We supply builders of small assembly and packing machines, who bolt our handling units into their own cells.
They now ask for a small six-axis robot arm that runs from the control cabinet we already sell.

1. Payload 4 kg, gripper included, at a reach of 550 mm from shoulder axis to wrist centre.
2. Travel of at least: base ±150°, shoulder 190° in all, elbow 230° in all, forearm roll ±170°, wrist bend ±105°, tool ±300°. Speed of at least 350°/s on the first three axes and 550°/s on the last three.
3. Repeatability of ±0.03 mm at the tool face.
4. The fixed base, with connectors but without mating plugs, within 170 × 280 mm in plan. No moving link wider than 210 mm.
5. Mass no more than 25 kg.
6. Tool face to ISO 9409-1-31.5-4-M5. The foot takes four M8 bolts on a 130 mm square and two 6 mm pins 139 mm apart, on the crosswise centre line of that square.
7. Sealed to IP65. Floor or ceiling mounting. Pick and place, two shifts a day.
8. The cabinet holds six 200 V servo drives for 1,250 W of motors in total, and 24 V brake outputs. All connections enter at the rear of the base. Two 4 mm air lines must be available near the elbow.
9. With power off, every axis holds its load and the arm keeps its position, also while a battery is changed.
10. Mechanical stops on base, shoulder and elbow must catch the loaded arm at full speed, in line with ISO 10218-1.
11. 1,000 arms a year, at a works cost below €3,500 each without the cabinet.

The designer's answer:

**What the load asks of the joints**

I start with the arm stretched level. The tool face lies 78 mm beyond the wrist centre. I split the reach into 260 mm of upper arm and 290 mm of forearm, with the forearm's roll axis 15 mm off the elbow axis: 260 + √(290² + 15²) = 550.4 mm. An even split would ease the elbow a little, but the forearm has to hold a gear, a motor and the length over which the cables twist.

At the elbow, the payload alone asks 4 × 9.81 × 0.368 = 14.4 N m. With the links I estimate 25.5 N m. At the shoulder the payload asks 4 × 9.81 × 0.628 = 24.6 N m, and the total comes to about 60 N m.

An error of 0.03 mm at 628 mm from the shoulder is only 0.003°, so lash is out. All six axes get strain wave reducers and servos with absolute encoders.

**Where the motors go**

The plain layout puts each motor in line behind its reducer. At the shoulder the reducer already reaches 61 mm from the middle plane. A 112 mm motor behind it would end at 173 mm, and with 87 mm on the other side the turret would be 260 mm wide. The limit is 210 mm. So the motors of base, shoulder, elbow, forearm roll and wrist bend lie beside their axes and drive by toothed belts. The widest link is then the upper arm: 2 × (72 + 1 + 18.5) = 183 mm over its covers. The tool motor is short enough to sit inside the wrist without a belt.

In the base, a motor under the reducer would close the hole that the harness needs. It stands upright in a rear box instead, 94 mm behind the axis.

The power budget divides as 400, 400, 200, 100, 100 and 50 W. With 70% efficiency:

- Shoulder: 1.27 × 80 × 26/24 × 0.7 = 77 N m against 60.
- Elbow: the reducer's rated 29 N m governs, against 25.5.
- Base: no gravity load. The reducer governs at 51 N m rated and 127 peak.
- Forearm roll and wrist bend: 7 and 11 N m, against about 3.6 from gravity.
- Tool: 0.16 × 50 × 0.7 = 5.6 N m.

The shoulder motor, at 6,500 rpm, gives 6,500 × 24/26 ÷ 80 = 75 rpm, or 450°/s, so I can rate that axis at 407°/s.

**Belts on one side, cables on the other**

Shoulder, elbow and wrist are forks. The near cheek carries the reducer, and the far one a hollow steel stub in a thin bearing. A one-sided joint would save that bearing, but it would need a hollow reducer for the cables. Hollow units with their guard tubes cost more, so I keep them for base and forearm roll, where the harness must run along the axis. The other belt-driven reducers have plain keyed shafts.

The harness rises through the base gear, passes the shoulder and elbow stubs, turns round inside the elbow lid and runs down the forearm gear. It is gripped between joints, so each length takes the movement of one axis. Forearm roll is the hard one: ±190° over about 345 mm is 550° per metre. I specify cable rated for ±450° in 0.5 m and treat it as a wearing part.

**Castings, covers and plates at 1,000 a year**

The six links are deep, hollow and full of undercuts. Milled from solid they would be mostly chips, and a die set for each would weigh on 1,000 arms a year. The cost aim decides for sand casting in A356-T6 with cores. That asks for 1.2° of draft, 3 mm inside corners and 2 mm of stock on machined faces. Nominal walls run from 7 mm in the base to 4.5 mm in the forearm. Both bores of each fork are cut in line from the near side.

Covers are moulded in PC-ABS V0, 2.6 mm thick. The upper arm's cover is symmetrical about its long axis, so one mould serves both sides, and the forearm's does the same. Motor plates and guards are laser-cut S235. The three 60 mm motors share one slotted plate, which also tensions the belt. Stubs, input shafts and tool flange are turned from C45.

**Catching a runaway arm**

Stretched and loaded at full speed, the base axis brings about 160 J with its drive. A fixed dog would put that into the casting as a blow. Instead, a pin in the turret pushes a hardened slider against a pair of urethane springs in a ring groove. At 7.9 kN and 40 mm they store ½ × 7,900 × 0.04 = 158 J, and friction adds to that. At the groove's radius of 51.5 mm, those 40 mm let the arm run on by about 45°, which the layout of the cell must allow for.

Shoulder and elbow bring about 78 and 35 J without their rotors, and have only 2 to 3° left before link meets link. Rubber is too soft for that. A steel key in the fork crushes an aluminium slug in the inner link. At the shoulder, 51 kN at 44 mm radius over 2.0° absorbs 78 J. The pivot takes about the same force, and the blow tips the base gear with up to 2,240 N m, far over its rating. So after such a hit the slug and the thin bearing are renewed, the reducers of shoulder and base are inspected, and the zero is set again.

**Keeping water out**

The base seam has an axial lip seal on a stainless dish. Each stub has a lip seal, and so have the forearm neck and the tool flange. The flange's seal sits in the nose ring, over that ring's screws, and runs on the flange's steel skirt. To hold it the ring reaches 63.5 mm from the wrist centre, and at 120° of wrist bend it still clears the forearm by 1.7 mm. Ring and flange are set on sealing compound, or water would pass behind the seal. O-rings close the pilots and fittings. Foam gaskets lie under all covers. Shoulder screws stop the covers at 1 mm, so the 1.5 mm foam is always squeezed by a third and the plastic carries no clamp load.

**Building and servicing it**

The arm goes together from the base up. Each inner link is held in its fork, the reducer enters from the near side, and its output screws are driven through the open far bore. Bearing, seal, stop and stub then close that bore. The harness is drawn in with bare contacts, which clip into their housings afterwards. The rear panel comes out about 90 mm with everything connected. Behind it, two lithium cells feed the encoders through a small board, so one can be changed while the other works.

**Check against the brief**

- Payload and reach: met at rest, 4 kg at 550.4 mm. The elbow runs at 88% of its rating with the load's centre at the tool face. Each 10 mm further out adds 0.4 N m, so the margin is gone at about 90 mm.
- Travel: met. ±170°, 220°, 265°, ±190°, ±120° and ±360°, each axis alone; the longer slugs asked for below leave 200° at the shoulder and 245° at the elbow, and the longer wrist buffers must leave at least ±105°. Where two together would reach the base or the floor, the controller has to stop them.
- Speed: met by calculation. The slowest of the first three axes is rated 407°/s against 350, the slowest of the last three 655°/s against 550; its motor allows 6,500 × 28/30 ÷ 51 = 119 rpm, or 714°/s.
- Repeatability: to be tested.
- Space: met. The base is 150 mm wide and about 253 mm long over its connectors; the widest link is 183 mm.
- Mass: missed. The links add up to an estimated 27.7 kg. The castings, at about 10 kg, are the place to save. Thinner walls can't shed 2.7 kg, as the forearm's 4.5 mm would fall to 3.3, which sand casting hardly fills. The alloy must change to magnesium, which makes 10 × 1.8 ÷ 2.7 = 6.7 kg of castings and an arm of about 24.4 kg, once stiffness, corrosion and cost are worked out; if they rule it out, the buyer must say whether 27.7 kg will do.
- Interfaces: met at tool face (four M5 on 31.5 mm, 40 mm spigot), bolts (9 mm holes on a 130 mm square) and pins (6 mm, 139 mm apart).
- IP65: to be tested, above all at the tool flange. Without a lip seal of its own, only the reducer's rollers would stand in the water's way there.
- Floor or ceiling: met by layout, with closed greased gears. The base gear's rollers see an estimated 246 N m of tilt against a rating of 258. That is thin, and the supplier must confirm it with the arm's weight added.
- Two-shift duty: to be tested, above all the forearm cables. Before that, the mean torques with acceleration, the gear life and the motors' heat behind closed covers have to be worked out.
- Supply: met. The motors add up to 1,250 W at 200 V, power, signals and air enter at the rear, and two air outlets sit on the elbow housing. The site's bonding lead comes in from the rear too, to a screw on top of the rear box, 9 mm from its rear edge. The side of the foot would have been easier to drill, but the lead would then enter from the side.
- Holding: met. The shoulder brake needs 60 ÷ 86.7 = 0.69 N m and holds 1.27; the elbow's needs 0.38 and holds 0.64. They hold through the belts, so a broken belt lets its axis fall. So the manual has all belts checked every 1,000 hours and renewed every 8,000, which is about two years of two shifts, and the arm propped before anyone works on it or under it.
- Position kept: met, with two cells; either alone feeds the encoders for 2.4 Ah ÷ 0.6 mA = 4,000 hours.
- Stops: missed at shoulder and elbow, which have no real margin: their slugs need nearly all of the 2.0° and 2.4° left there, and the rotors' energy isn't counted. Longer, softer slugs must meet the keys 10° sooner at each end, which leaves 200° and 245° of travel and 12.0° and 12.4° for the catch; their size has to be worked out with the rotors counted. Even then the shoulder's 78 J over 12.0° tip the base gear with 372 N m on average, against 258, so its supplier must allow that as a shock or the gear must grow. The base stop is sized for the energy above. The catch on all three axes and conformity to ISO 10218-1 are to be tested. The wrist bend has only soft buffers, and a full-speed hit there ends with the flange on the forearm. Longer buffers must catch it sooner, for which the travel has 15° to spare at each end. Forearm roll and tool stop by software.
- Cost: not costed. Prices for all parts, above all gears, servos and magnesium castings, and for assembly must be added up against the €3,500 before release. Sand castings, shared covers and motor plates, and hollow gears on only two axes serve it.

A second purchase risk remains. The wrist-bend reducer is smaller and lighter than catalogue units of its rating, and its 11 N m is unproven until a supplier confirms it.

The model that follows has neither the magnesium castings nor the longer slugs and wrist buffers yet. I hold back its release for all of them.

design.py (build123d, millimetres) builds the pieces and their assembly, and ends with product, the parts list, where each made piece names the folder of its shop programs. Its other words: bodies: what moves as one, the first standing still; joins: how the copies of a body hold; joints: a tree, each at 0 in the pose drawn; couples: gears, screws, belts and cables; cables: drawn only; order: each copy with the way it comes from, and how far; show: about six seconds of the product at work; stands: false if it is held, hung or bolted down; mounted: what a wall, door or bench holds; yearly: how many are made in a year; spec: the ratings, loads, sizes and flows of such a product; drives: what moves each axis; tools: tool points with their payload. Part 1 of 5:

FILE: design.py
import functools
import math
from collections import defaultdict, namedtuple

from build123d import *

# The arm faces -x. The belts of J2, J3 and J5 lie on the near side (-y), the harness on the far side.

# ---------------------------------------------------------------- axes
J2_Z = 335
UPPER = 260  # J2 to J3
OFFSET = 15  # J3 to the line of J4
FORE = 290  # J3 to the wrist centre
FLANGE = 78  # wrist centre to the tool face
LEAN, RISE, DIP = 30, 31, 42
RANGE = {"J1": (-170, 170), "J2": (-90, 130), "J3": (-200, 65), "J4": (-190, 190), "J5": (-120, 120), "J6": (-360, 360)}
POSE = {"J1": 0, "J2": -LEAN, "J3": LEAN - RISE, "J4": 0, "J5": RISE + DIP, "J6": 0}
# What J2 reads with the upper arm upright, and J3 with the forearm square to it, so that each range leaves the same room at both ends
ZERO = {"J2": 1.5, "J3": 13.5}
TRAVEL = {joint: tuple(end - ZERO.get(joint, 0) for end in ends) for joint, ends in RANGE.items()}
SPEED = {"J1": 490, "J2": 407, "J3": 520, "J4": 655, "J5": 700, "J6": 823}
OVERRUN = {"J2": 0.6, "J3": 0.6, "J5": 0.2}  # degrees from the end of a range to its buffer, which on J5 is soft
NEAR, FAR = -1, 1

# ---------------------------------------------------------------- shop sizes
DRAFT = 1.2  # from the parting plane y = 0 of every casting
SLOPE = math.tan(math.radians(DRAFT))
STOCK = 2  # on machined faces
PRINT = 16  # length of a core print
CAST_R = 3  # inside corners of the castings
BLEND = 3  # where two bodies meet on their outside
LEAD = 0.5  # lead-in chamfer
BREAK = 0.4  # chamfer on the cut edges that a hand meets
PLAY, TIGHT = 0.03, 0.02  # play of pilots and of sliding bearing rings; interference of pins and of slow rings whose load turns
SNUG = 0.01  # interference of the fast inner rings on the input shafts (k5)
FLOAT = 0.5  # end room of a sliding bearing ring
GASKET, SEATED = 1.5, 1  # foam gaskets, free and squeezed by a third
PITCH = {2: 0.4, 3: 0.5, 4: 0.7, 5: 0.8, 8: 1.25, 10: 1}
CLEAR = {2: 2.4, 3: 3.4, 4: 4.5, 5: 5.5}
HEAD = {2: (3.8, 1.5), 3: (5.5, 2.5), 4: (7, 3), 5: (8.5, 4)}  # ISO 4762: diameter, key
BUTTON = {3: (5.7, 1.65, 2), 4: (7.6, 2.2, 2.5), 5: (9.5, 2.75, 3)}  # ISO 7380: diameter, height, key
SUNK_HEAD = (6.72, 2)  # ISO 10642 M3: diameter, key
STEPPED = {3: (4, 4, 1.8, 2), 4: (5, 6, 2.8, 2.5)}  # low head shoulder screws: shoulder, thread length, head height, key
DRILL_POINT, DOWEL = 140, (3, 10)
MARK, MARK_L, MARK_DEPTH = 3, 6, 1.2  # zero notches of J1, J4 and J6: a blade enters both of a pair only at zero

# ---------------------------------------------------------------- bought drive units
# Servo: z = 0 is its flange face, the shaft points along +z. Pilot, bolt circle and shaft are those of the 60 and 40 frames;
# these are the maker's robot versions, with a fast winding and, but for J6, a tapped flange. Each brake holds its motor's rated torque.
# Its cables enter by sockets in its side or its back, or are fixed leads.
Servo = namedtuple("Servo", "watts torque rpm frame length brake encoder pilot pcd screw shaft tip entry socket spread grams")
SERVOS = {
    "400 W": Servo(400, 1.27, 6500, 60, 112, 28, 20, 50, 70, 4, 14, 22, "side", 80, -7, 1700),
    "200 W": Servo(200, 0.64, 6500, 60, 94, 28, 20, 50, 70, 4, 14, 22, "back", -17, 11, 1250),
    "100 W": Servo(100, 0.32, 6500, 40, 78, 22, 12, 30, 46, 3, 8, 19, "back", -1, 7, 600),
    "50 W": Servo(50, 0.16, 7000, 40, 70, 26, 16, 30, 46, 3, 8, 11, "leads", 42, 2.2, 420),
}
SERVO_OF = {"J1": "400 W", "J2": "400 W", "J3": "200 W", "J4": "100 W", "J5": "100 W", "J6": "50 W"}
SERVO_FLANGE, SERVO_PILOT, SERVO_SHOULDER, GLAND = 7, 2.5, 3.5, (12, 1.5)
# Power plugs have an oblong nose and encoder plugs a round one, so that neither enters the other's socket.
Plug = namedtuple("Plug", "name rating width length height nose")
PLUGS = {NEAR: Plug("Power", "6 contacts, 250 V 10 A, earth first", 13, 20, 10, (14, 9)),
         FAR: Plug("Encoder", "7 contacts, 60 V 1 A", 11, 16, 8, (9, 9))}
PLUG_NOSE, PLUG_AXIS, COUPLING_L, LUG = 3.5, 5, 30, (8, 2)  # depth; height of the cable; an in-line coupling and its lug
# A solid shaft carries its pulley on a DIN 6885 key; an end screw and washer draw the pulley against the shaft's shoulder.
ShaftEnd = namedtuple("ShaftEnd", "key seat screw washer")
SHAFT_ENDS = {14: ShaftEnd(5, 3, 5, (5.5, 18, 2)), 8: ShaftEnd(2, 1.2, 3, (3.2, 12, 1))}
END_GAP, FLAT = 0.5, 0.5  # between a shaft's tip and its washer; depth of the flats on the hollow shafts

# Strain wave reducer: the flanged ring's flange stands on z = 0 and its body reaches from -front to top;
# the tapped ring's face lies at z = -out; the input shaft ends at z = tip. Grams: circular spline, flexspline, rollers, wave generator.
# J1 to J4 have the long gear sets of the high torque series (37, 37, 32.5 and 28 long), J5 and J6 the flat series, each with its own ratings;
# the supplier makes each unit's case and bolt circles to the robot maker's drawing. J1's rollers bear a tilting moment of 258 N m.
Reducer = namedtuple("Reducer", "size ratio rated peak od flange pcd n screw body front top out "
                                "face face_pcd face_n face_screw thread shaft bore tip grams sink", defaults=(0,))
REDUCERS = {
    "J1": Reducer(25, 50, 51, 127, 110, 8, 100, 12, 4, 88, 7, 25, 15, 76, 60, 8, 5, 8, 35, 29, -32, (900, 420, 30, 380), sink=4.4),
    "J2": Reducer(25, 80, 82, 178, 108, 6, 99, 12, 4, 88, 15, 9, 35, 72, 48, 12, 5, 9, 14, 0, 23.5, (770, 430, 17, 290)),
    "J3": Reducer(17, 80, 29, 56, 76, 5, 68, 12, 3, 60, 11, 14.5, 22.5, 52, 36, 8, 4, 7.5, 14, 0, 29, (330, 200, 7, 140)),
    "J4": Reducer(14, 50, 7, 23, 62, 5, 56, 8, 3, 50, 5, 19, 9, 44, 35, 8, 3, 6, 18, 14, -31, (198, 90, 12, 94)),
    "J5": Reducer(17, 50, 11, 23, 62, 3, 56, 8, 3, 50, 8, 4, 19.5, 44, 26, 6, 3, 5, 8, 0, 11.5, (90, 100, 4, 65)),
    "J6": Reducer(17, 50, 11, 23, 71, 3, 65, 12, 2, 60, 0, 14, 13, 56, 50, 12, 3, 6, 8, 0, 0, (163, 250, 6, 55)),
}
J6_WEB, J6_PLUG, J6_DOWEL = 2.5, (8, 6), (10, 4)  # under the wave generator's end screw; the plug over it; the dowel's length and how far it stands out
EFFICIENCY = 0.7
RUNNING = 0.05  # between the turning parts of a unit
CORD, CORD_GROOVE, CORD_ROOM = 1.5, 1.25, 2  # all O-rings: cord, depth and width of the groove

# Belt stages: HTD pitch, width, teeth of belt, motor pulley and driven pulley, belt plane above the motor's face.
# The belts are good for 162, 270, 162, 81 and 54 N. At its reducer's peak torque each pulls 102, 154, 63, 45 and 33 N,
# and at its motor's peak current 160, 199, 101, 72 and 48 N.
Stage = namedtuple("Stage", "pitch width teeth drive driven plane hub", defaults=(0,))
STAGES = {
    "J1": Stage(5, 9, 75, 30, 44, 13.5, hub=7),
    "J2": Stage(5, 15, 68, 24, 26, 19.5),
    "J3": Stage(5, 9, 78, 24, 20, 22),
    "J4": Stage(3, 9, 64, 28, 30, 11, hub=4.5),
    "J5": Stage(3, 6, 118, 42, 42, 18),  # its runs pass between the reducer's screw heads
}
Htd = namedtuple("Htd", "back land tooth depth groove flange")
HTD = {
    3: Htd(0.8, 0.38, [(0.35, 1.15), (0.85, 0.6), (0.98, 0)], 1.28, 2.0, 1.2),
    5: Htd(1.17, 0.57, [(0.58, 1.94), (1.4, 1.0), (1.6, 0)], 2.16, 3.25, 1.5),
}
BELT_PLAY, TENSION = 1.4, 2  # between a pulley's flanges; travel of a motor in its slots

# Idle side of J2, J3 and J5: bearing, lip seal and hollow stub
Idle = namedtuple("Idle", "d od width seal_d seal_w bore pilot flange thick pcd n screw")
IDLES = {
    "J2": Idle(50, 65, 7, 55, 5, 38, 67, 104, 4, 88, 6, 4),
    "J3": Idle(40, 52, 7, 42, 4, 30, 54, 76, 4, 68, 6, 4),
    "J5": Idle(25, 37, 7, 28, 4, 17, 39, 56, 3.5, 48, 6, 3),
}
SEAL_GAP, STUB_PILOT, BUSH, BARB = 0.5, 7, 0.8, 0.6

# Stops of J2, J3 and J5: a stop stands through the far cheek, and its tip runs in an arc groove of the inner link with a buffer at each end.
# To zero an axis, the stub screw at the angle "zero" comes out, and a gauge pin goes through its hole into the inner link
Stop = namedtuple("Stop", "r clock groove reach zero")
STOPS = {"J2": Stop(44, 90, 16, 14, 120), "J3": Stop(34, 90, 10, 9.5, 300), "J5": Stop(24, 180, 5, 4, 150)}
STOP_GAP, STOP_FLOOR = 0.3, 0.5  # beside and under a stop in its groove
J5_PIN = (4, 16)  # J5 brings 2 J: a hardened pin, held by the cheek and the stub's flange, meets urethane buffers
# Stretched with 4 kg at full speed, J2 brings 78 J and J3 35 J. Their stops are steel keys, sectors of a ring, each bonded into a slot
# and screwed to the stub's flange. Their buffers are aluminium slugs, which upset before link meets link.
# A slug is renewed after such a hit
StopKey = namedtuple("StopKey", "half slug length")  # half the key's angle; diameter and length of a slug
STOP_KEYS = {"J2": StopKey(35, 14, 8), "J3": StopKey(22, 9.5, 5)}
KEY_CORNER, SEAT_EASE, STOP_BED = 2.2, 1, 5  # a slug's seat is eased past both walls of the groove; metal under the groove

# Hollow input shafts of J1 and J4, with their bearing. The cable tube inside is brazed to a collar at one end; its other end turns in
# a nylon bush in the guard plate, which stands on spacers and shuts the belt off from the harness
Hollow = namedtuple("Hollow", "socket body bore d od width tube collar collar_pcd shoulder end spacer")
HOLLOWS = {"J1": Hollow(43, 38, 29, 35, 47, 7, 27, 48, 40, 90 - FLOAT, 127, 25),
           "J4": Hollow(24, 19, 14, 17, 26, 5, 12, 36, 27, 121 - FLOAT, 144.5, 22)}
SOCKET, SOCKET_SCREW, TUBE_WALL, COLLAR, COLLAR_SPIGOT, COLLAR_SCREW, GROMMET = 12, 3, 0.5, 5, 4, 3, 4
LINER = (1, 4)  # nylon liner in a collar's mouth: how far it reaches past the tube, and its length
GLUE_GAP, BRAZE_GAP, BUSH_GAP = 0.03, 0.05, 0.1  # a side; the last two allow for drawn tube
BUSH_SUNK = {"J1": 0, "J4": 1}  # where the tube's bore in that bush begins, under the guard's face; J4's has a grommet ahead of it
GUARD_T, GUARD_BUSH, SPACER = 2, (1.5, 4, 1), (5.5, 5, 7)  # bush: wall, length, flange; spacer: across flats, stud, tapped depth

# ---------------------------------------------------------------- base
COLUMN_R, BASE_H, BASE_WALL = 67.5, 165, 7
WAIST, BOX_HALF, BOX_X = 56, 75, 149
FOOT_H, FOOT_BOLTS, FOOT_HOLE = 10.5, 130, 9  # four M8 bolts on a square
LOCATOR_Y, LOCATOR_D, LOCATOR_IN, LOCATOR_OUT = 69.5, 6, 8, 11
SPOT_D, SPOT_Z, SITE_EARTH = 17, 9, (140, 50)  # spot faces; the earth screw for the site's bonding lead, on top at the rear
DECK, J1_FACE, J1_SCREW_SEAT = 7, 158, 145
J1_MOTOR_Z, CARRIER_Z, SHELF, SHELF_END = 43, 56, 8, 108
CARRIER_D, CARRIER_PILOT, CARRIER_PCD, CARRIER_T = 94, 70, 82, 8.5
BOTTOM_RECESS, BOTTOM_LAP, BOTTOM_T, SHEET = 4.5, 9.5, 1.5, 2
WINDOW_Z, WINDOW_HALF, PANEL_Z, PANEL_HALF = (22, 140), 58, (7, 157), 71
CONNECTOR_Y, CONNECTOR_Z, CONNECTOR_D, CONNECTOR_L = 40, 40, 26, 26
ENCODER_D = 22  # the encoder connector's smaller shell
CONNECTOR_FLANGE, CONNECTOR_HOLES, CONNECTOR_BACK = (32, 2.5), 25, (22, 12)
CONNECTOR_CORD, BLIND_NUT = 24, (4.2, 1.4, 6.3, 9.6, 5.3)  # O-ring's bore; shank, its length, body, height, thread depth
AIR_Y, AIR_Z, UNION_D, UNION_HEX, UNION_NUT, UNION_IN, UNION_OUT = 45, 85, 10, 15, (12, 2.5), 14, 12
CELL_D, CELL_L, CELL_Z, CELL_PAD, CLAMP_T, CLAMP_W, CLAMP_FOOT = 14.5, 50, 72, 1.5, 1, 30, 10
TAB_W, TAB_H = 8, 7
HAT_HALF, HAT_H, HAT_W, HAT_FOOT, HAT_T = 29, 25.5, 38, 9, 1  # inside the guard round the J1 motor's pulley
BASE_TIE, TIE_STUD = -18.5, (4, 10)  # x of the harness tie under the J1 guard, and its clinch stud
BOARD, BOARD_CORNER, BOARD_T, BOARD_Z, BOARD_HOLES = (72, 36), 2, 1.6, 120, (64, 28)
STANDOFF, STANDOFF_THREAD = 8, 4
EARTH, EARTH_STUD, CLAMP_STUD = (40, -6), (4, 8), (3, 8)  # place of the earth stud; threads and lengths
TERMINAL_T, WASHER = 0.75, (4.1, 7.6, 0.9)  # ring terminal; DIN 127 spring washer
J1_SEAL, J1_SEAL_DEPTH = (58.5, 64.5), 3  # radii and depth of the J1 seal's groove in the turret
J1_LIP_R = 63  # of that seal's lip
# The seal runs on a stainless dish, whose hub is clamped between the deck and J1's flexspline. O-rings round its rim, its hub and
# the flexspline shut every way past it
TRACK_D, TRACK_HUB, TRACK_T, TRACK_GAP = 130, 82, 5, 0.3
TRACK_SEAT, TRACK_RECESS = J1_FACE - TRACK_T, BASE_H - TRACK_T - TRACK_GAP
J1_WAY = HOLLOWS["J1"].od + 2  # the input bearing goes down through it
# J1's stop: at 170.8 degrees the turret's pin meets the dog of a hardened slider, which squeezes one of two pairs of urethane springs in a
# groove under that dish. The stretched arm with 4 kg and its drive bring 160 J at full speed; a pair stores that in 40 mm at 7.9 kN,
# and with its friction on the walls takes about 250 J before it fills the groove at 42 mm
J1_STOP_R, J1_STOP_D, J1_STOP_L, J1_STOP_GAP = 50, 8, 24, 0.7
# The groove's bed carries the arm: at J2's peak torque its round corners see under 30 MPa, half the casting's fatigue limit.
RUNWAY_R, RUNWAY, RUNWAY_DEPTH, RUNWAY_CORNER, RUNWAY_BED = 51.5, 16, 32, 3, (6, 9)  # bed: beside and under the groove
SLIDER_HALF, PLINTH_HALF, SLOT, SLOT_HALF, DOG, SPRING_L, SPRING_BORE = 30, 12, 8, 68, (6.5, 8), 120, 6.5

# ---------------------------------------------------------------- turret
TURRET_Z, TURRET_X, TURRET_FLARE = 166.5, 89, 35  # underside, rear of the lower body, slope of its cone
CHEEK_R, CHEEK_CORNER, CHEEK_IN, CHEEK_RIM, CHEEK_CHAMFER = 65, 14.5, 40, 69, 4
CHEEK_FOOT = (-37, 93, 201)  # front, rear and bottom of the cheek's outline
SCOOP_SLOPE, SCOOP_HALF, SCOOP_RISE, SADDLE_Z = 40, 55, 9, 275.5
SCOOP = [(-76, 214.5), (-50, 235.5), (-21, 256.5), (8, 269.5), (30, SADDLE_Z)]  # x and z along its middle
SADDLE_END, SADDLE_FALL = 74, 15  # where its rear falls away under the upper arm, and the angle
TURRET_WALL, SKIRT_R, J1_SEAT, TURRET_FLOOR, TURRET_ROOF = 6, 56, 181, 191, 270.5
J2_SEAT, J2_MOTOR_X, WEB = 52, 45, 8
J2_TIE = (-3.5, 270, 60.5)  # x, z and level of the harness tie

# ---------------------------------------------------------------- upper arm
DRUM_R, DRUM_HALF = 55.5, 36
ARM_LENGTH, ARM_TOP_R, ARM_LOW_R, ARM_BULGE, ARM_TILT, ARM_RIM = 141, 47.5, 49.5, 1200, 4.5, 72
FORK_HALF, FORK_DEPTH, FORK_R, FORK_CHAMFER = 41, 100, 14, 9
# z, front, rear, half width, edge radius
NECK = [(0, -53, 53, 32, 6), (24, -49.5, 52.5, 32, 6), (45, -44.5, 52, 33, 7), (65, -41, 52.5, 34.5, 8),
        (85, -39, 54, 39.5, 12), (105, -38, 57, 47.5, 13), (124, -38, 59, 55, 13)]
CROTCH_RELIEF = 12  # more chamfer behind the fork's floor, where the forearm folds back
ARM_WALL, J3_SEAT, BAY_TOP = 5, 52, 34
J3_TIE, J3_STRAP = (90, 0, 57), 19  # along the oval, across it and level; level of the strap round the J3 motor

# ---------------------------------------------------------------- elbow
NECK_R, SEAM_X, SEAM_GAP = 37.5, -93, 0.6
ELBOW_LOW, ELBOW_CORNER, ELBOW_FRONT, ELBOW_RAKE, ELBOW_CHAMFER = -64, 11, (-57, -55), 23.5, 9
ELBOW_REAR, ELBOW_SIDE, ELBOW_WALL, ELBOW_RIM = 41, 39.5, 4.5, 20
SPIGOT_D, SPIGOT_L, J4_TRACK, J4_SEAL, J4_FACE, J4_SCREW_SEAT = 50, 7, 55, 5, -98, -85
# The J4 motor hangs on a plate of its own, and comes out to the rear under the harness; the input shaft's plate stays in its pocket
ELBOW_PLATE, PLATE_SEAT, PLATE_SIZE = 6, 33, (-12.5, 38.5, 26, 5.5)  # size: bottom, top, half width, corner
DUCT_Z, DUCT, SLEEVE = -9.5, (12, 13.5, 30), (30, 29, 108)  # duct: bore, outside, length; sleeve: outside, spigot, length
LID, LID_END = [(0, 0), (25, 1), (45, 19.5)], (-35, 10, 8)  # height, inset; its end's lower corners lie back, to pass through the fork
SLEEVE_STRAP = -21.5  # x of the strap round that sleeve
OUTLET_X, OUTLET_Y, OUTLET_Z, OUTLET_AIM = (-16, 10), 19, 50.5, 20  # air elbows on the top; they look forward, turned to the far side
OUTLET_PAD = OUTLET_Z + 1.5  # top of the cast pad round their seats
OUTLET_THREAD, OUTLET_HEX, OUTLET_H, OUTLET_L = 8, 14, 8.5, 14

# ---------------------------------------------------------------- forearm and wrist
FORE_LENGTH, PRONG_R, ROOT_R, FORE_BULGE, FORE_RIM, PRONG_IN, CROTCH_X = 115, 41, 48, 620, 51, 39.5, 65
# x, half width, half height, fullness
FORE_NECK = [(117, 48.5, 47.5, 9), (140, 45, 45, 4.4), (162, 41, 41, 2.9), (180, 38.5, 38.5, 2.2), (199, 37.4, 37.4, 2)]
FORE_WALL, J5_SEAT, J5_MOTOR_SEAT, FORE_WEB, ROOT_BORE, SEAL_BORE = 4.5, 47.5, 39, 6, 63, 65
J6_COUPLINGS, J6_TIES, J5_STRAP = (62, 11, FORE_RIM), 43, 14  # x, z and level; x of the leads' ties; level of the strap round the J5 motor
BARREL_R, BARREL_HALF, NOSE_R, NOSE_X = 40, 37.5, 37, 50
RING_X, RING_SEAM, RING_BORE = 63.5, 0.8, 57
RING_FLOOR, J6_SEAL = 7, (70, 5)  # the J6 seal stands on this floor, over the ring's screws; its outside and width
WRIST_REAR, WRIST_WALL, WRIST_WEB, CAP_RIM, CAP, CAP_H = 26, 5, 4.5, 7, (29, 33), 9
LEAD_WAY = (6.5, 28.5)  # half width and level of the channel through the bearing's wall
WRIST_PLUGS, PORT = [(-1, 5), (8, -10)], (3, 4)
FACET, FACET_Z = [(-13, 0, 3), (-9, -7, 3)], 38.5  # the small flat on the barrel, which points at the nose
TOOL_D, TOOL_BOSS = 60, 3
TOOL_SPIGOT, TOOL_RECESS, TOOL_PCD, TOOL_SCREW, TOOL_DOWEL = 40, (20, 6), 31.5, 5, 5  # ISO 9409-1-31.5-4-M5

# ---------------------------------------------------------------- covers and plates
COVER_WALL, COVER_SEAT, COVER_SCREW, SCREW_INSET, LIP, RECESS, COVER_EDGE = 2.6, 3, 4, 5, 1.5, 1.5, 2
COVER_FILLET = COVER_WALL / 2  # inside, where a cover's face meets its wall and its recessed strips
SHOULDER_COVER = (17, 11.5)  # depth, and how far the wall leans in over it
COVE = [(12, 11.7), (SHOULDER_COVER[0] - COVER_WALL, 13.4)]  # height and inset, inside, under its face
ARM_COVER, ARM_CROWN = (18.5, 12), 160
FORE_COVER, COVER_RAKE = [(9, 7.5), (14, 23)], 4  # height, inset; its root end lies back, to pass the upper arm at any roll
LAND = 5.5  # of the rims under the covers
PLATE = 3  # motor plates

# ---------------------------------------------------------------- harness
# Diameters of the power line (NEAR) and the encoder line (FAR) of each servo, the air tubes and the bonding wire
LINES = {**{(joint, NEAR): d for joint, d in zip(RANGE, (5, 5, 5, 4, 4, 4))}, **{(joint, FAR): 3.5 for joint in RANGE},
         ("air", NEAR): 4, ("air", FAR): 4, **{("earth", link): 2 for link in ("turret", "upper arm", "elbow", "forearm")}}
# Each line's lane: in the round bundle through J1 and J2, the flat one in the upper arm, the core through the elbow and J4,
# and across the J5 motor's front. A length of the bonding wire goes by the link that it leads to.
ROUND = {(line, side): (u, side * v) for line, u, v in (("J2", 5.5, 7.6), ("J3", 5.5, 2.6), ("J4", -3.3, 2.1), ("J5", 0.9, 2.1),
         ("J6", 0.9, 6.3), ("air", -3.3, 6.3)) for side in (NEAR, FAR)} | {("earth", "turret"): (-5.4, 0), ("earth", "upper arm"): (-5.4, 4.2)}
FLAT_LANES = {(line, side): (a, side * 2.1) for line, a in (("air", -6.3), ("J4", -2.1), ("J5", 2.1), ("J6", 6.3)) for side in (NEAR, FAR)}
FLAT_LANES |= {("J3", NEAR): (-11, -1.6), ("J3", FAR): (11, -2.3), ("earth", "upper arm"): (-9.3, 1.8), ("earth", "elbow"): (4.2, 4.2)}
CORE = {("J5", NEAR): (-2.1, 2), ("J6", NEAR): (2.1, 2), ("J5", FAR): (-1.8, -1.8), ("J6", FAR): (1.8, -1.8),
        ("earth", "elbow"): (4.3, -0.4), ("earth", "forearm"): (4.3, -0.4)}
FRONT_LANES = {(line, side): (LINES[line, side] / 2, -side * z) for line, z in (("J5", 2.1), ("J6", 6.3)) for side in (NEAR, FAR)}
FRONT_LANES["earth", "forearm"] = (4.2, 0)
SLEEVE_LANES = {("J4", NEAR): 77, ("J4", FAR): 52, ("air", NEAR): 38, ("air", FAR): 24}  # degrees under the far side of the J4 shaft's sleeve
TIE_W, TIE_T, TIE_EYE, TIE_LEG = 3.6, 1.2, (8.8, 1.8, 4.4), 16  # cable tie with a screw eye: its width, thickness and hole; bundle to screw
TERMINAL_L = 17  # from an earth lug's screw to its mouth


# ================================================================ outlines and bodies
def outline(circles, inset=0.0, least=1.0):
    """The closed line that runs anticlockwise round circles (x, y, r); r < 0 is hollow, r = 0 a sharp corner."""
    if len(circles) == 1:
        return Pos(*circles[0][:2]) * Wire.make_circle(circles[0][2] - inset)
    normals = []
    for (x, y, r), (u, v, s) in zip(circles, circles[1:] + circles[:1]):
        a = math.atan2(v - y, u - x) - math.acos(max(-1, min(1, round((r - s) / math.hypot(u - x, v - y), 12))))
        normals.append(Vector(math.cos(a), math.sin(a)))
    arcs = []
    for k, (x, y, r) in enumerate(circles):
        a, b, radius = normals[k - 1], normals[k], r - inset
        kept = radius if radius * r > 0 and abs(radius) >= least else math.copysign(least, r) if r else 0
        centre = Vector(x, y) + ((a + b) * ((radius - kept) / (1 + a.dot(b))) if kept != radius else Vector())
        turn = (math.atan2(b.Y, b.X) - math.atan2(a.Y, a.X)) % math.tau - (math.tau if r < 0 else 0)
        arcs.append([centre + n * kept for n in (a, a.rotate(Axis.Z, math.degrees(turn / 2)), b)])
    edges = []
    for (a, middle, b), (c, _, _) in zip(arcs, arcs[1:] + arcs[:1]):
        edges += [Edge.make_three_point_arc(a, middle, b)] if a != b else []
        edges += [Edge.make_line(b, c)] if b != c else []
    return Wire(edges)


def blend(a, b, r):
    """The circle of radius r that carries an outline smoothly from circle a to circle b."""
    p, q, d = abs(r - a[2]), abs(r - b[2]), math.dist(a[:2], b[:2])
    turn = math.atan2(b[1] - a[1], b[0] - a[0]) + math.copysign(math.acos((p * p + d * d - q * q) / (2 * p * d)), r)
    return a[0] + p * math.cos(turn), a[1] + p * math.sin(turn), r


def oval(length, first, second, bulge):
    a, b = (0, 0, first), (length, 0, second)
    return [a, blend(a, b, bulge), b, blend(b, a, bulge)]


def twin(half):
    """An outline that is symmetric about its x axis, from the half below it."""
    return half + [(x, -y, r) for x, y, r in half[::-1] if y]


def frame_of(x0, x1, y0, y1, r):
    return [(x0 + r, y0 + r, r), (x1 - r, y0 + r, r), (x1 - r, y1 - r, r), (x0 + r, y1 - r, r)]


def ridged(x0, x1, half, r):
    """A rounded rectangle whose ends have draft from y = 0."""
    ridge = (half - r) * SLOPE
    return twin([(x0 - ridge, 0, 0), (x0 + r, r - half, r), (x1 - r, r - half, r), (x1 + ridge, 0, 0)])


def sector(inner, outer, half, corner):
    """A part of a ring that reaches half an angle to each side of the x axis."""
    def corner_at(r, way):
        return *polar((0, 0, r), way * (half - math.degrees(math.asin(corner / r))), 0), corner

    return [(0, 0, outer), corner_at(outer - corner, 1), corner_at(inner + corner, 1),
            (0, 0, -inner), corner_at(inner + corner, -1), corner_at(outer - corner, -1)]


def slot(x, y, d, travel=TENSION):
    return [(x - travel / 2, y, d / 2), (x + travel / 2, y, d / 2)]


def slab(circles, levels, plane=Plane.XY):
    """The solid through an outline at several (height, inset); a level may bring an outline of its own."""
    return Solid.make_loft([plane.offset(h) * outline((*own, circles)[0], inset) for h, inset, *own in levels], ruled=True)


def across(circles, y0, y1, inset=0.0, true_at=0.0):
    """An outline in x and z, drawn from y0 to y1 with draft from y = 0; it has its size at y = true_at."""
    ys = [y0, 0, y1] if y0 < 0 < y1 else [y0, y1]
    return slab(circles, [(-y, inset + (abs(y) - true_at) * SLOPE) for y in ys], Plane.XZ)


def rod(d, z0, z1, at=Location()):
    return at * Solid.make_cylinder(d / 2, abs(z1 - z0), Plane.XY.offset(min(z0, z1)))


def lathe(profile, at=Location()):
    return at * Solid.revolve(Face(Wire.make_polygon([(r, 0, z) for r, z in profile])), 360, Axis.Z)


def full_section(x, half_y, half_z, n):
    """A section across x between an ellipse (n = 2) and a square, with draft from y = 0."""
    edges, lean = [], SLOPE * half_y * min(n - 2, 1)
    for side in (1, -1):
        turns = [math.pi * k / 16 for k in range(17)]
        reach = [(abs(math.sin(t)) ** n + abs(math.cos(t)) ** n) ** (-1 / n) for t in turns]
        points = [(x, side * half_y * r * math.sin(t), side * (half_z - lean * r * math.sin(t)) * r * math.cos(t))
                  for t, r in zip(turns, reach)]
        edges.append(Edge.make_spline(points, [(0, side * half_y, -side * lean), (0, -side * half_y, -side * lean)]))
    return Wire(edges)


def on(side, x=0.0, z=0.0, level=0.0):
    """A place on the near or far side of a link, its z pointing outward."""
    return Plane((x, side * level, z), (1, 0, 0), (0, side, 0)).location


def ring_of(at, pcd, n, start=None):
    return [at * Rot(0, 0, (180 / n if start is None else start) + 360 * k / n) * Pos(pcd / 2, 0, 0) for k in range(n)]


def spots(at, points):
    return [at * Pos(x, y, 0) for x, y in points]


def pairs(points):
    return [(x, side * y) for x, y in points for side in (-1, 1)]


def polar(circle, angle, inset):
    return circle[0] + (circle[2] - inset) * math.cos(math.radians(angle)), circle[1] + (circle[2] - inset) * math.sin(math.radians(angle))


def flank(circle, inset, x=None, y=None):
    """The point at x, or at y, on a long arc of an outline, inset from it."""
    reach = circle[2] - inset
    if y is None:
        return x, circle[1] - math.copysign(math.sqrt(reach**2 - (x - circle[0]) ** 2), circle[1])
    return circle[0] - math.copysign(math.sqrt(reach**2 - (y - circle[1]) ** 2), circle[0]), y


def up(z):
    return Pos(0, 0, z)


def tan(angle):
    return math.tan(math.radians(angle))


FLIP = Rot(180, 0, 0)
REAR = Plane((0, 0, 0), (0, 0, 1), (1, 0, 0))  # looks rearward; its x is the link's z
FRONT = Plane((0, 0, 0), (0, 0, 1), (-1, 0, 0))


def rear(x, z=0.0):
    return REAR.location * Pos(z, 0, x)


def front(x, z=0.0):
    return FRONT.location * Pos(z, 0, -x)


# ================================================================ machined features
# Each lies at a place whose z points at the spindle; depths count from that place.
Facing = namedtuple("Facing", "name at spigot")
Bore = namedtuple("Bore", "name at d depth cored fit", defaults=(0, False))
LeadIn = namedtuple("LeadIn", "name at d")
EdgeBreak = namedtuple("EdgeBreak", "name at circles")  # round the outline of a face
RimBreak = namedtuple("RimBreak", "name places d angle", defaults=(90,))  # round the mouths of holes or spot faces
Pocket = namedtuple("Pocket", "name at circles depth band tool")
Groove = namedtuple("Groove", "name at r width depth start end corner", defaults=(0,))
Drilled = namedtuple("Drilled", "name places d depth")
Sunk = namedtuple("Sunk", "name places d depth")
Countersunk = namedtuple("Countersunk", "name places d depth")
Reamed = namedtuple("Reamed", "name places d depth")
Tapped = namedtuple("Tapped", "name places d depth")
CLEARWAY = 260  # a tool's way in


def drill_for(cut):
    """Diameter and full depth of the drill that goes ahead of a tap or a reamer."""
    if isinstance(cut, Tapped):
        return round(cut.d - PITCH[cut.d], 2), cut.depth + 1.6 * PITCH[cut.d]
    return (round(cut.d - 0.2, 1), cut.depth + 0.6) if isinstance(cut, Reamed) else (cut.d, cut.depth)


def swept(cut):
    """The room that the tools of one feature sweep."""
    if isinstance(cut, Facing):
        return [lathe([(cut.spigot / 2, 0), (CLEARWAY, 0), (CLEARWAY, 30), (cut.spigot / 2, 30)], cut.at)]
    if isinstance(cut, Bore):
        return [rod(cut.d, -cut.depth, CLEARWAY, cut.at)]
    if isinstance(cut, LeadIn):
        return [lathe([(0, -LEAD - 0.5), (cut.d / 2 - 0.5, -LEAD - 0.5), (cut.d / 2 + LEAD + 1, 1), (0, 1)], cut.at)]
    if isinstance(cut, EdgeBreak):
        band = slab(cut.circles, [(-BREAK - 1, -2), (1, -2)])
        return [cut.at * (band - slab(cut.circles, [(-BREAK - 1.5, -1.5), (1.5, BREAK + 1.5)]))]
    if isinstance(cut, RimBreak):
        rim, flare = cut.d / 2 + BREAK, tan(cut.angle / 2)
        return [lathe([(0, -1), (rim - flare, -1), (rim + flare, 1), (0, 1)], at) for at in cut.places]
    if isinstance(cut, Pocket):
        return [cut.at * slab(cut.circles, [(-cut.depth, 0), (CLEARWAY, 0)])]
    if isinstance(cut, Groove):
        half, ends = cut.width / 2, (0, cut.end - cut.start)
        floor = [(way * (half - cut.corner), cut.corner - cut.depth, cut.corner) for way in (-1, 1)]
        section = Plane.XZ * Face(outline([*floor, (half, 3, 0), (-half, 3, 0)]))
        arc = Solid.revolve(Pos(cut.r, 0, 0) * section, ends[1], Axis.Z)
        if ends[1] < 360:
            cutter = Solid.revolve(Plane.XZ * Face(outline([(0, -cut.depth, 0), floor[1], (half, 3, 0), (0, 3, 0)])), 360, Axis.Z)
            arc = arc.fuse(*[Rot(0, 0, turn) * Pos(cut.r, 0, 0) * cutter for turn in ends])
        return [cut.at * Rot(0, 0, cut.start) * arc]
    if isinstance(cut, Sunk):
        return [rod(cut.d, -cut.depth, 8, at) for at in cut.places]
    if isinstance(cut, Countersunk):
        r, head = cut.d / 2, SUNK_HEAD[0] / 2
        return [lathe([(0, 0), (head, 0), (r, r - head), (r, -cut.depth), (0, -cut.depth)], at) for at in cut.places]
    d, depth = drill_for(cut)
    step = [(cut.d / 2, -cut.depth), (d / 2, -cut.depth)] if d < cut.d else []
    hole = lathe([(0, 3), (cut.d / 2, 3), *step, (d / 2, -depth), (0, -depth - d / 2 / tan(DRILL_POINT / 2))])
    return [at * hole for at in cut.places]


def zero_mark(joint, at, length=MARK_L, depth=MARK_DEPTH):
    """A notch that runs along the x of a place, from its origin."""
    return Pocket(f"{joint} zero mark", at, slot(length / 2, 0, MARK, length), depth, 2, 2)


def machined(blank, cuts):
    with BuildPart() as piece:
        add(blank)
        add([way for cut in cuts if isinstance(cut, Facing) for way in swept(cut)], mode=Mode.SUBTRACT)  # flat faces
        add([way for cut in cuts if isinstance(cut, (Bore, Pocket, Groove, Sunk)) for way in swept(cut)], mode=Mode.SUBTRACT)  # seats and bores
        add([way for cut in cuts if isinstance(cut, (LeadIn, Drilled, Reamed, Tapped)) for way in swept(cut)], mode=Mode.SUBTRACT)  # chamfers and holes
        for way in [way for cut in cuts if isinstance(cut, (EdgeBreak, RimBreak)) for way in swept(cut)]:
            add(way, mode=Mode.SUBTRACT)  # broken edges
    return piece.part


def cast(skin, *rooms):
    with BuildPart() as casting:
        add(skin)
        for room in rooms:
            add(room, mode=Mode.SUBTRACT)
    return casting.part


# ================================================================ layout
def centres(stage):
    """Distance between the pulleys at which the belt is taut."""
    r1, r2 = (n * stage.pitch / math.tau for n in (stage.drive, stage.driven))
    c = stage.pitch * stage.teeth / 2
    for _ in range(12):
        a = math.asin((r1 - r2) / c)
        c = (stage.pitch * stage.teeth - r1 * (math.pi + 2 * a) - r2 * (math.pi - 2 * a)) / (2 * math.cos(a))
    return c


CENTRES = {joint: centres(stage) for joint, stage in STAGES.items()}
R1, R2, R3, R4, R5, R6 = REDUCERS.values()
J2_MOTOR_Z = J2_Z - math.sqrt(CENTRES["J2"] ** 2 - J2_MOTOR_X**2)
J4_MOTOR_Z = OFFSET - CENTRES["J4"]
ROOT_X = FORE + SEAM_X - SEAM_GAP  # the forearm's end, from the wrist centre
OVAL = up(UPPER) * Rot(0, 90 - ARM_TILT, 0)  # in the upper arm: x runs from J3 to the J3 motor

# Where each link stands; the tips of the locating pins lie at z = 0.
LINKS = {"base": up(LOCATOR_OUT), "turret": up(LOCATOR_OUT), "upper arm": up(LOCATOR_OUT + J2_Z) * Rot(0, LEAN, 0)}
LINKS["elbow"] = LINKS["upper arm"] * up(UPPER) * Rot(0, RISE - LEAN, 0)
LINKS["forearm"] = LINKS["elbow"] * Pos(-FORE, 0, OFFSET)
LINKS["wrist"] = LINKS["flange"] = LINKS["forearm"] * Rot(0, -RISE - DIP, 0)
PARENT = dict(zip(RANGE, LINKS))
CHILD = dict(zip(RANGE, list(LINKS)[1:]))

# Motors and reducers, each in the joint's parent link. A motor's x points along its slots.
MOTOR = {
    "J1": Pos(CENTRES["J1"], 0, J1_MOTOR_Z) * Rot(0, 180, 0),
    "J2": on(NEAR, J2_MOTOR_X, J2_MOTOR_Z, J2_SEAT) * Rot(0, 0, 90),
    "J3": OVAL * on(NEAR, CENTRES["J3"], 0, J3_SEAT) * Rot(0, 0, 180),
    "J4": rear(ELBOW_REAR, J4_MOTOR_Z),
    "J5": on(NEAR, CENTRES["J5"], 0, J5_MOTOR_SEAT) * Rot(0, 0, 180),
    "J6": front(R6.top - R6.flange - NOSE_X),
}
SOCKETS = {"J1": 180, "J2": 90, "J3": 180, "J4": 90, "J5": 0, "J6": 90}  # how each motor is turned for its cables
REDUCER = {
    "J1": up(J1_FACE + R1.out),
    "J2": on(NEAR, 0, J2_Z, J2_SEAT),
    "J3": on(NEAR, 0, UPPER, J3_SEAT),
    "J4": front(J4_FACE - R4.out, OFFSET),
    "J5": on(NEAR, 0, 0, J5_SEAT),
    "J6": rear(-NOSE_X - R6.flange),
}
# Levels of the three forked joints: z of the axis in the fork, the fork's seats, its inside, the inner link's side.
Fork = namedtuple("Fork", "z seat inside side")
FORKS = {"J2": Fork(J2_Z, J2_SEAT, CHEEK_IN, DRUM_HALF),
         "J3": Fork(UPPER, J3_SEAT, FORK_HALF, ELBOW_SIDE),
         "J5": Fork(0, J5_SEAT, PRONG_IN, BARREL_HALF)}
STUB = {joint: on(FAR, 0, fork.z, fork.seat) * Rot(0, 0, STOPS[joint].clock) for joint, fork in FORKS.items()}
OUTPUT_WEB = {"J2": 8, "J3": 5.5, "J5": WRIST_WEB}
CARRIER = up(CARRIER_Z) * FLIP
GUARD = {"J1": CARRIER * up(CARRIER_T + HOLLOWS["J1"].spacer), "J4": rear(PLATE_SEAT + ELBOW_PLATE + HOLLOWS["J4"].spacer)}
GUARD_EARTH = (29, -16)  # on the elbow's guard


def girth(circles):
    """Those of some circles that a band round them touches."""
    return list(dict.fromkeys(max(circles, key=lambda c: Vector(c[:2]).dot(Vector(1, 0).rotate(Axis.Z, turn)) + c[2])
                              for turn in range(1, 360, 2)))


def bundle(lanes, *left_out):
    return [(*lane, LINES[key] / 2) for key, lane in lanes.items() if key not in left_out]


def case_corners(s):
    """Of a servo's case, whose corners are cut away for the screws."""
    half, flat = s.frame / 2, (s.pcd - HEAD[s.screw][0] - 1) / math.sqrt(2) - s.frame / 2
    return twin([(-half, -flat, 0), (-flat, -half, 0), (flat, -half, 0), (half, -flat, 0)])


def on_sleeve(key):
    """y and z of a line that lies along the J4 shaft's sleeve."""
    return polar((0, OFFSET, SLEEVE[0] / 2), -SLEEVE_LANES[key], -LINES[key] / 2)


# What holds the harness: its link, its place, and what it is drawn round. The x of a tie or a coupling points at its screw,
# that of a lug at its wire; a strap goes round its place's z.
Grip = namedtuple("Grip", "link at circles")
COUPLINGS = {side: on(FAR, J6_COUPLINGS[0], -side * J6_COUPLINGS[1], J6_COUPLINGS[2]) * Rot(0, 0, side * 90) for side in (NEAR, FAR)}
TIES = {
    "Base tie": Grip("base", GUARD["J1"] * Pos(BASE_TIE, 0, GUARD_T) * Rot(0, 0, -90),
                     girth([(v, u, r) for u, v, r in bundle(ROUND, ("earth", "upper arm"))])),
    "Turret tie": Grip("turret", on(FAR, *J2_TIE), girth(bundle(ROUND))),
    "Upper arm tie": Grip("upper arm", OVAL * on(FAR, *J3_TIE) * Rot(0, 0, -90),
                          girth(bundle(FLAT_LANES, ("J3", NEAR), ("J3", FAR), ("earth", "upper arm")))),
    **{f"{PLUGS[side].name} lead tie": Grip("forearm", Pos(J6_TIES - J6_COUPLINGS[0], 0, 0) * at, [(0, 0, LINES["J6", side] / 2)])
       for side, at in COUPLINGS.items()},
}
UNDER_MOTOR = SERVOS[SERVO_OF["J3"]].frame / 2 + 4.1  # from the J3 motor's axis to the middle of the flat bundle
STRAPS = {
    "J3 motor strap": Grip("upper arm", OVAL * on(FAR, CENTRES["J3"], 0, J3_STRAP), girth(
        case_corners(SERVOS[SERVO_OF["J3"]]) + [(UNDER_MOTOR + b, -a, r) for a, b, r in bundle(FLAT_LANES, ("earth", "elbow"))])),
    "Sleeve strap": Grip("elbow", rear(SLEEVE_STRAP) * Rot(0, 0, -90), girth(
        [(0, OFFSET, SLEEVE[0] / 2)] + [(*on_sleeve(key), LINES[key] / 2) for key in SLEEVE_LANES])),
    "J5 motor strap": Grip("forearm", on(FAR, CENTRES["J5"], 0, J5_STRAP), girth(
        case_corners(SERVOS[SERVO_OF["J5"]]) + [(-SERVOS[SERVO_OF["J5"]].frame / 2 - x, -z, r) for x, z, r in bundle(FRONT_LANES)])),
}
STRAPPED = dict(zip(STRAPS, ("Servo 200 W brake-1", "Shaft sleeve-1", "Servo 100 W brake-2")))
EARTHS = {"base": rear(94, 110) * Pos(0, 43, 0) * Rot(0, 0, 180), "turret": on(FAR, -24, 262, 59) * Rot(0, 0, 90),
          "upper arm": OVAL * on(FAR, 92, -26, 57), "elbow": GUARD["J4"] * Pos(*GUARD_EARTH, GUARD_T) * Rot(0, 0, 180), "forearm": on(FAR, 39, 0, 51)}


def coupling_screw(side):
    return Pos((PLUGS[side].width + LUG[0]) / 2, 0, 0)


def holders(link):
    """The screws of a link's earth lug, tie and couplings."""
    lugs = [at * coupling_screw(side) for side, at in COUPLINGS.items() if link == "forearm"]
    ties = [tie.at * Pos(TIE_LEG, 0, 0) for tie in TIES.values() if tie.link == link != "base"]
    return [cut for cut in (Tapped("earth screw", [EARTHS[link]], 4, 7.5), Tapped("tie screw", ties, 4, 7.5),
                            Tapped("coupling screws", lugs, 3, 6)) if cut.places]


def holder_cuts(link):
    return [feature for cut in holders(link) for feature in (Sunk(f"seat, {cut.name}", cut.places, 12, 0), cut)]


def holder_bosses(link):
    return [lathe([(0, -13), (7.5, -13), (4.5, 1), (0, 1)], at) for cut in holders(link) for at in cut.places]


def bed_level(joint):
    """How far the inside of the boss that holds the idle bearing and the stop's groove lies from the link's middle."""
    return FORKS[joint].side - STOPS[joint].reach - STOP_FLOOR - STOP_BED


def bearing_level(joint):
    """How far the idle bearing's inner face lies from the link's middle."""
    idle = IDLES[joint]
    return FORKS[joint].side - idle.seal_w - 2 * SEAL_GAP - idle.width


PLATE_PLAN = {60: twin([(-24, -24, 6.5), (0, -33, 6.5), (38, -23, 6.5)]), 40: twin([(-16, -16, 5.5), (-9, -25, 5.5), (18, -25, 5.5)])}
PLATE_SLOTS = {60: pairs([(0, 34.5), (38, 23)]), 40: pairs([(-8, 26), (17, 26)])}
PLATE_SCREW = {60: 4, 40: 3}


def motor_window(frame, inset=0.0):
    half = frame / 2 + 0.5 - inset
    return frame_of(-half - TENSION / 2, half + TENSION / 2, -half, half, 5.5)


def motor_seat(joint, depth):
    """Seat, window and tapped holes for a motor on its slotted plate."""
    at, frame = MOTOR[joint], SERVOS[SERVO_OF[joint]].frame
    seat = [(x + math.copysign(TENSION / 2, x) * bool(x), y, r + 0.5) for x, y, r in PLATE_PLAN[frame]]
    return [
        Pocket(f"{joint} motor plate seat", at, seat, 0, 18, 10),
        Pocket(f"{joint} motor window", at, motor_window(frame), depth + 2, 6, 10),
        Tapped(f"{joint} motor plate screws", spots(at, PLATE_SLOTS[frame]), PLATE_SCREW[frame], 2 * PLATE_SCREW[frame] + 1.5),
    ]


def gauge(joint):
    """The gauge pin has the size of the stub screws' tap drill."""
    return round(IDLES[joint].screw - PITCH[IDLES[joint].screw], 1)


def buffer_places(joint):
    """Where a stop meets its buffers, on the floor of its groove; y points into the buffer. A round buffer has its middle there."""
    stop, (low, high) = STOPS[joint], TRAVEL[joint]
    beyond = OVERRUN[joint] + (STOP_KEYS[joint].half if joint in STOP_KEYS else math.degrees((stop.groove + J5_PIN[0]) / 2 / stop.r))
    floor = on(FAR, level=FORKS[joint].side - stop.reach - STOP_FLOOR)
    return [(angle, floor * Rot(0, 0, angle) * Pos(stop.r, 0, 0) * Rot(0, 0, turn))
            for angle, turn in ((stop.clock + low - beyond, 180), (stop.clock + high + beyond, 0))]


def key_plan(joint, gap=0.0):
    stop, half = STOPS[joint], STOPS[joint].groove / 2 - STOP_GAP + gap
    return sector(stop.r - half, stop.r + half, STOP_KEYS[joint].half + math.degrees(gap / stop.r), KEY_CORNER + gap)

def stub_screws(joint):
    """The first goes into the stop key, where there is one."""
    idle, fork = IDLES[joint], FORKS[joint]
    return Tapped(f"{joint} stub screws", ring_of(STUB[joint], idle.pcd, idle.n, 0 if joint in STOP_KEYS else None),
                  idle.screw, min(2 * idle.screw + 1, fork.seat - fork.inside - 2.5))


def fork_cuts(joint):
    """Seats of the reducer and the stub in a fork; both bores are cut in line from the near side."""
    r, idle, fork, near, far = REDUCERS[joint], IDLES[joint], FORKS[joint], REDUCER[joint], STUB[joint]
    wall, stop, keyed = fork.seat - fork.inside, STOPS[joint], joint in STOP_KEYS
    return [
        Bore(f"{joint} reducer seat", near, r.od + 1, 0, r.body - 2 * STOCK),
        Bore(f"{joint} reducer bore H7", near, r.body, wall + 1, r.body - 2 * STOCK, True),
        Bore(f"{joint} stub bore H7, in line", near * up(-fork.seat - fork.inside),
             idle.pilot, wall + STOCK + 1, idle.pilot - 2 * STOCK, True),
        LeadIn(f"{joint} reducer lead-in", near, r.body),
        Tapped(f"{joint} reducer screws", ring_of(near, r.pcd, r.n), r.screw, min(2 * r.screw + 1, wall - 2.2)),
        Bore(f"{joint} stub seat", far, idle.flange + 1, 0, idle.pilot - 2 * STOCK),
        LeadIn(f"{joint} stub lead-in", far, idle.pilot),
        stub_screws(joint)._replace(places=stub_screws(joint).places[keyed:]),
        Pocket(f"{joint} stop key slot", far, key_plan(joint, 2 * GLUE_GAP), wall + 0.5, stop.groove / 2, 4) if keyed
        else Reamed(f"{joint} stop pin", [far * Pos(stop.r, 0, 0)], J5_PIN[0] - TIGHT, wall + 1),
        Drilled(f"{joint} gauge pin way", [far * Rot(0, 0, stop.zero) * Pos(stop.r, 0, 0)], gauge(joint), wall + 1),
    ]


def output_face(joint):
    return on(NEAR, level=FORKS[joint].seat - REDUCERS[joint].out)


def hub_cuts(joint):
    """In the link between a fork's cheeks: pilot and holes for the reducer's output, bearing seat, stop groove."""
    r, idle, side, level = REDUCERS[joint], IDLES[joint], FORKS[joint].side, bearing_level(joint)
    face, far, stop = output_face(joint), on(FAR, level=side), STOPS[joint]
    depth, half, keyed = stop.reach + STOP_FLOOR, stop.groove / 2 + SEAT_EASE, joint in STOP_KEYS
    seats = [Pocket(f"{joint} buffer seat", at * up(depth), frame_of(-half, half, -1, STOP_KEYS[joint].length, KEY_CORNER), depth, 4.5, 4)
             for _, at in buffer_places(joint) if keyed]
    return [
        Bore(f"{joint} output pilot H7", face, r.face, 0, 0, True),
        LeadIn(f"{joint} output lead-in", on(NEAR, level=side), r.face),
        Drilled(f"{joint} output screws", ring_of(face, r.face_pcd, r.face_n), CLEAR[r.face_screw], OUTPUT_WEB[joint] + STOCK + 1),
        Bore(f"{joint} output screw seat", face * up(-OUTPUT_WEB[joint]) * FLIP, idle.od - 4, 0),
        Bore(f"{joint} bearing and seal bore N7", far, idle.od - TIGHT, side - level, idle.od - 4 - 2 * STOCK, True),
        LeadIn(f"{joint} bearing lead-in", far, idle.od),
        Groove(f"{joint} stop groove", far, stop.r, stop.groove, depth, *[angle for angle, _ in buffer_places(joint)]),
        *seats,
        Drilled(f"{joint} zero hole", [far * Rot(0, 0, stop.clock + stop.zero) * Pos(stop.r, 0, -depth * keyed)], gauge(joint), 3),
    ]


def cored(d, side, level0, level1, z=0.0):
    """A round core along y that leaves stock in a bore of diameter d."""
    y0, y1 = sorted((side * level0, side * level1))
    return across([(0, z, d / 2 - STOCK)], y0, y1, true_at=min(abs(level0), abs(level1)))


def sunk_room(circles, side, floor, mouth, inset, true_at):
    """A room that lies open to one side, with a fillet round its floor."""
    with BuildPart() as room:
        add(across(circles, *sorted((side * floor, side * mouth)), inset, true_at))
        fillet(room.faces().sort_by(Axis.Y)[::side][0].edges(), CAST_R)
    return room.part


def chambers(circles, floor, rim):
    """The rooms under both covers of a link, out to the ends of their core prints."""
    return [sunk_room(circles, side, floor, rim + STOCK + PRINT, LAND, rim) for side in (NEAR, FAR)]


def rim_cuts(places):
    """Faces and screw holes for the covers on both sides."""
    faces = [Facing(f"{word} cover rim", holes[0], 0) for word, holes in zip(("near", "far"), places)]
    return faces + [Tapped(f"{word} cover screws", holes, COVER_SCREW, 8.5) for word, holes in zip(("near", "far"), places)]


def rim_bosses(places, depth=12):
    return [lathe([(0, -depth - 3), (3, -depth - 3), (5.3, -depth), (5, STOCK + 1), (0, STOCK + 1)], at)
            for holes in places for at in holes]


# ================================================================ base
BASE_PLAN = twin([(0, 0, COLUMN_R), (46, -WAIST - 30, -30), (72, -WAIST - 20, -20),
                  (106.5, 19.9 - BOX_HALF, 20), (BOX_X + 4, -BOX_HALF - 0.1, 0)])
BASE_INSIDE = BASE_PLAN[:4] + twin([(BOX_X - 12, 12 - BOX_HALF, 12)]) + BASE_PLAN[-3:]
BASE_OPENING = twin([(0, 0, 56), (46, BASE_WALL - WAIST - 30, -30), (122, BASE_WALL - WAIST + 10, 10)])
BOTTOM_PLAN = [(x, y, r + BOTTOM_LAP) for x, y, r in BASE_OPENING]
BOTTOM_HOLES = pairs([polar(BASE_OPENING[0], 155, -BOTTOM_LAP / 2), polar(BASE_OPENING[0], 105, -BOTTOM_LAP / 2),
                      (52, WAIST - BASE_WALL + BOTTOM_LAP / 2), (112, WAIST - BASE_WALL + BOTTOM_LAP / 2), (132 + BOTTOM_LAP / 2, 18)])
BOTTOM = up(BOTTOM_RECESS) * FLIP
PANEL_PLAN = frame_of(*PANEL_Z, -PANEL_HALF, PANEL_HALF, 5)
PANEL_HOLES = pairs([(z, PANEL_HALF - 7) for z in (PANEL_Z[0] + 8, sum(PANEL_Z) / 2, PANEL_Z[1] - 8)])
PANEL_HOLES += [(PANEL_Z[0] + 8, 0), (PANEL_Z[1] - 8, 0)]
FOOT_PLAN = twin([(-BOX_HALF - 1.5, 0, 0), (6 - BOX_HALF, 6 - BOX_HALF, 6), (BOX_X + 9, -BOX_HALF, 0)])
FOOT_HOLES = pairs([(-FOOT_BOLTS / 2, FOOT_BOLTS / 2), (FOOT_BOLTS / 2, FOOT_BOLTS / 2)])
LOCATORS = spots(FLIP, pairs([(0, LOCATOR_Y)]))
TRACK = up(TRACK_RECESS) * Rot(0, 0, 180)  # its x points forward, at the slider
TRACK_DOWEL = up(TRACK_SEAT) * Pos(R1.face_pcd / 2, 0, 0)
RUNWAY_HALF = SLIDER_HALF + math.degrees(SPRING_L / RUNWAY_R)


@functools.cache
def base_skin():
    with BuildPart() as base:
        add(slab(BASE_PLAN, [(-6, 0), (BASE_H + 8, 0)]))  # column, waist and rear box
        add(across(frame_of(-100, BOX_X + STOCK, -STOCK, BASE_H + STOCK, 0), -90, 90, true_at=BOX_HALF), mode=Mode.INTERSECT)
        fillet([e for e in base.edges() if e.bounding_box().min.Z > BASE_H and abs(e.center().Y) > 1 and e.center().X < BOX_X], 4)
        add(across(frame_of(-90, BOX_X - 9, -STOCK, FOOT_H, 0), -90, 90, true_at=BOX_HALF))  # foot
        fillet([e for e in base.edges() if FOOT_H - 0.1 < e.bounding_box().min.Z and e.bounding_box().max.Z < FOOT_H + 3
                and 1 < abs(e.center().Y) < BOX_HALF + 1 and -COLUMN_R < e.center().X < BOX_X - 12], 3)
        add(slab(FOOT_PLAN, [(-9, 0), (BASE_H + 9, 0)]), mode=Mode.INTERSECT)
    return base.part


@functools.cache
def base_room():
    """The inside, with its openings below, behind and through the deck"""
    top, step = BASE_H - DECK, CARRIER_D / 2
    low, high = J1_MOTOR_Z - STOCK, CARRIER_Z - STOCK
    inner, outer = RUNWAY_R - RUNWAY / 2 - RUNWAY_BED[0], RUNWAY_R + RUNWAY / 2 + RUNWAY_BED[0]
    bed, half = TRACK_RECESS - RUNWAY_DEPTH - RUNWAY_BED[1], RUNWAY / 2 - STOCK
    shelf = [(-70, high, 0), (step - 13, high - 5, -5), (step + 4, low + 5, 5), (SHELF_END - 1, low + 4, 4),
             (SHELF_END - 1, J1_MOTOR_Z + SHELF - 4, 4), (step + 10, J1_MOTOR_Z + SHELF + 5, -5),
             (step - 3, CARRIER_Z + SHELF - 5, 5), (-70, CARRIER_Z + SHELF, 0)]
    with BuildPart() as room:
        add(slab(BASE_INSIDE, [(12, BASE_WALL + 3), (15, BASE_WALL), (top - 3, BASE_WALL), (top, BASE_WALL + 3)]))
        add(lathe([(0, J1_SCREW_SEAT - STOCK), (inner - 4, J1_SCREW_SEAT - STOCK), (inner, J1_SCREW_SEAT - STOCK - 4), (inner, bed + 3),
                   (inner + 3, bed), (outer, bed), (outer, top + 1), (0, top + 1)])
            & slab(frame_of(-90, outer - 4, -90, 90, 0), [(0, 0), (BASE_H, 0)]), mode=Mode.SUBTRACT)  # pad under the reducer, bed of the stop
        add(slab(shelf, [(-BOX_HALF, 0), (BOX_HALF, 0)], Plane.XZ), mode=Mode.SUBTRACT)  # shelf for motor and bearing carrier
        fillet([e for e in room.edges(Select.NEW) if abs((e @ 0).Y + (e @ 1).Y) > 1 or e.center().X < 0], CAST_R)
        add(lathe([(0, -28), (11, -28), (5.5, 1), (0, 1)], EARTHS["base"]), mode=Mode.SUBTRACT)  # earth boss
        add(lathe([(0, -13), (6.5, -13), (8, 1), (0, 1)], Pos(*SITE_EARTH, BASE_H)), mode=Mode.SUBTRACT)  # boss of the site's earth screw
        add(rod(CARRIER_PILOT - 2 * STOCK, CARRIER_Z - 6, CARRIER_Z + SHELF + 2))
        add(slab(frame_of(CENTRES["J1"] - 29, SHELF_END + 12, -28, 28, 5), [(J1_MOTOR_Z - 6, 0), (J1_MOTOR_Z + SHELF + 2, 0)]))
        add([rod(d - 2 * STOCK, z, BASE_H + 30) for d, z in ((J1_WAY, bed), (TRACK_HUB, TRACK_SEAT + STOCK), (TRACK_D, TRACK_RECESS + STOCK))])
        add(TRACK * slab(sector(RUNWAY_R - half, RUNWAY_R + half, RUNWAY_HALF + 5, half - 1),
                         [(STOCK - RUNWAY_DEPTH, 2), (STOCK + 2 - RUNWAY_DEPTH, 0), (STOCK + 1, 0)]))  # the stop's groove
        add(slab(BASE_OPENING, [(-30, 0.5), (16, 0.5)]))
        add(slab(ridged(*WINDOW_Z, WINDOW_HALF, 8), [(BOX_X - BASE_WALL - 2, 0), (BOX_X + 30, 0)], REAR))
        add(across(frame_of(-100, BOX_X + PRINT, -PRINT, BASE_H + PRINT, 0), -90, 90), mode=Mode.INTERSECT)
    return room.part


FOOT_SEATS = [  # close beside the column only a long drill reaches the foot, so its point breaks the bolt holes
    Sunk("foot spot faces", spots(up(SPOT_Z), FOOT_HOLES), SPOT_D, 0),
    RimBreak("mouths of the bolt holes", spots(up(SPOT_Z), FOOT_HOLES), FOOT_HOLE, 118),
    RimBreak("rims of the front spot faces", spots(up(FOOT_H + (BOX_HALF - FOOT_BOLTS / 2) * SLOPE), FOOT_HOLES[:2]), SPOT_D),
]
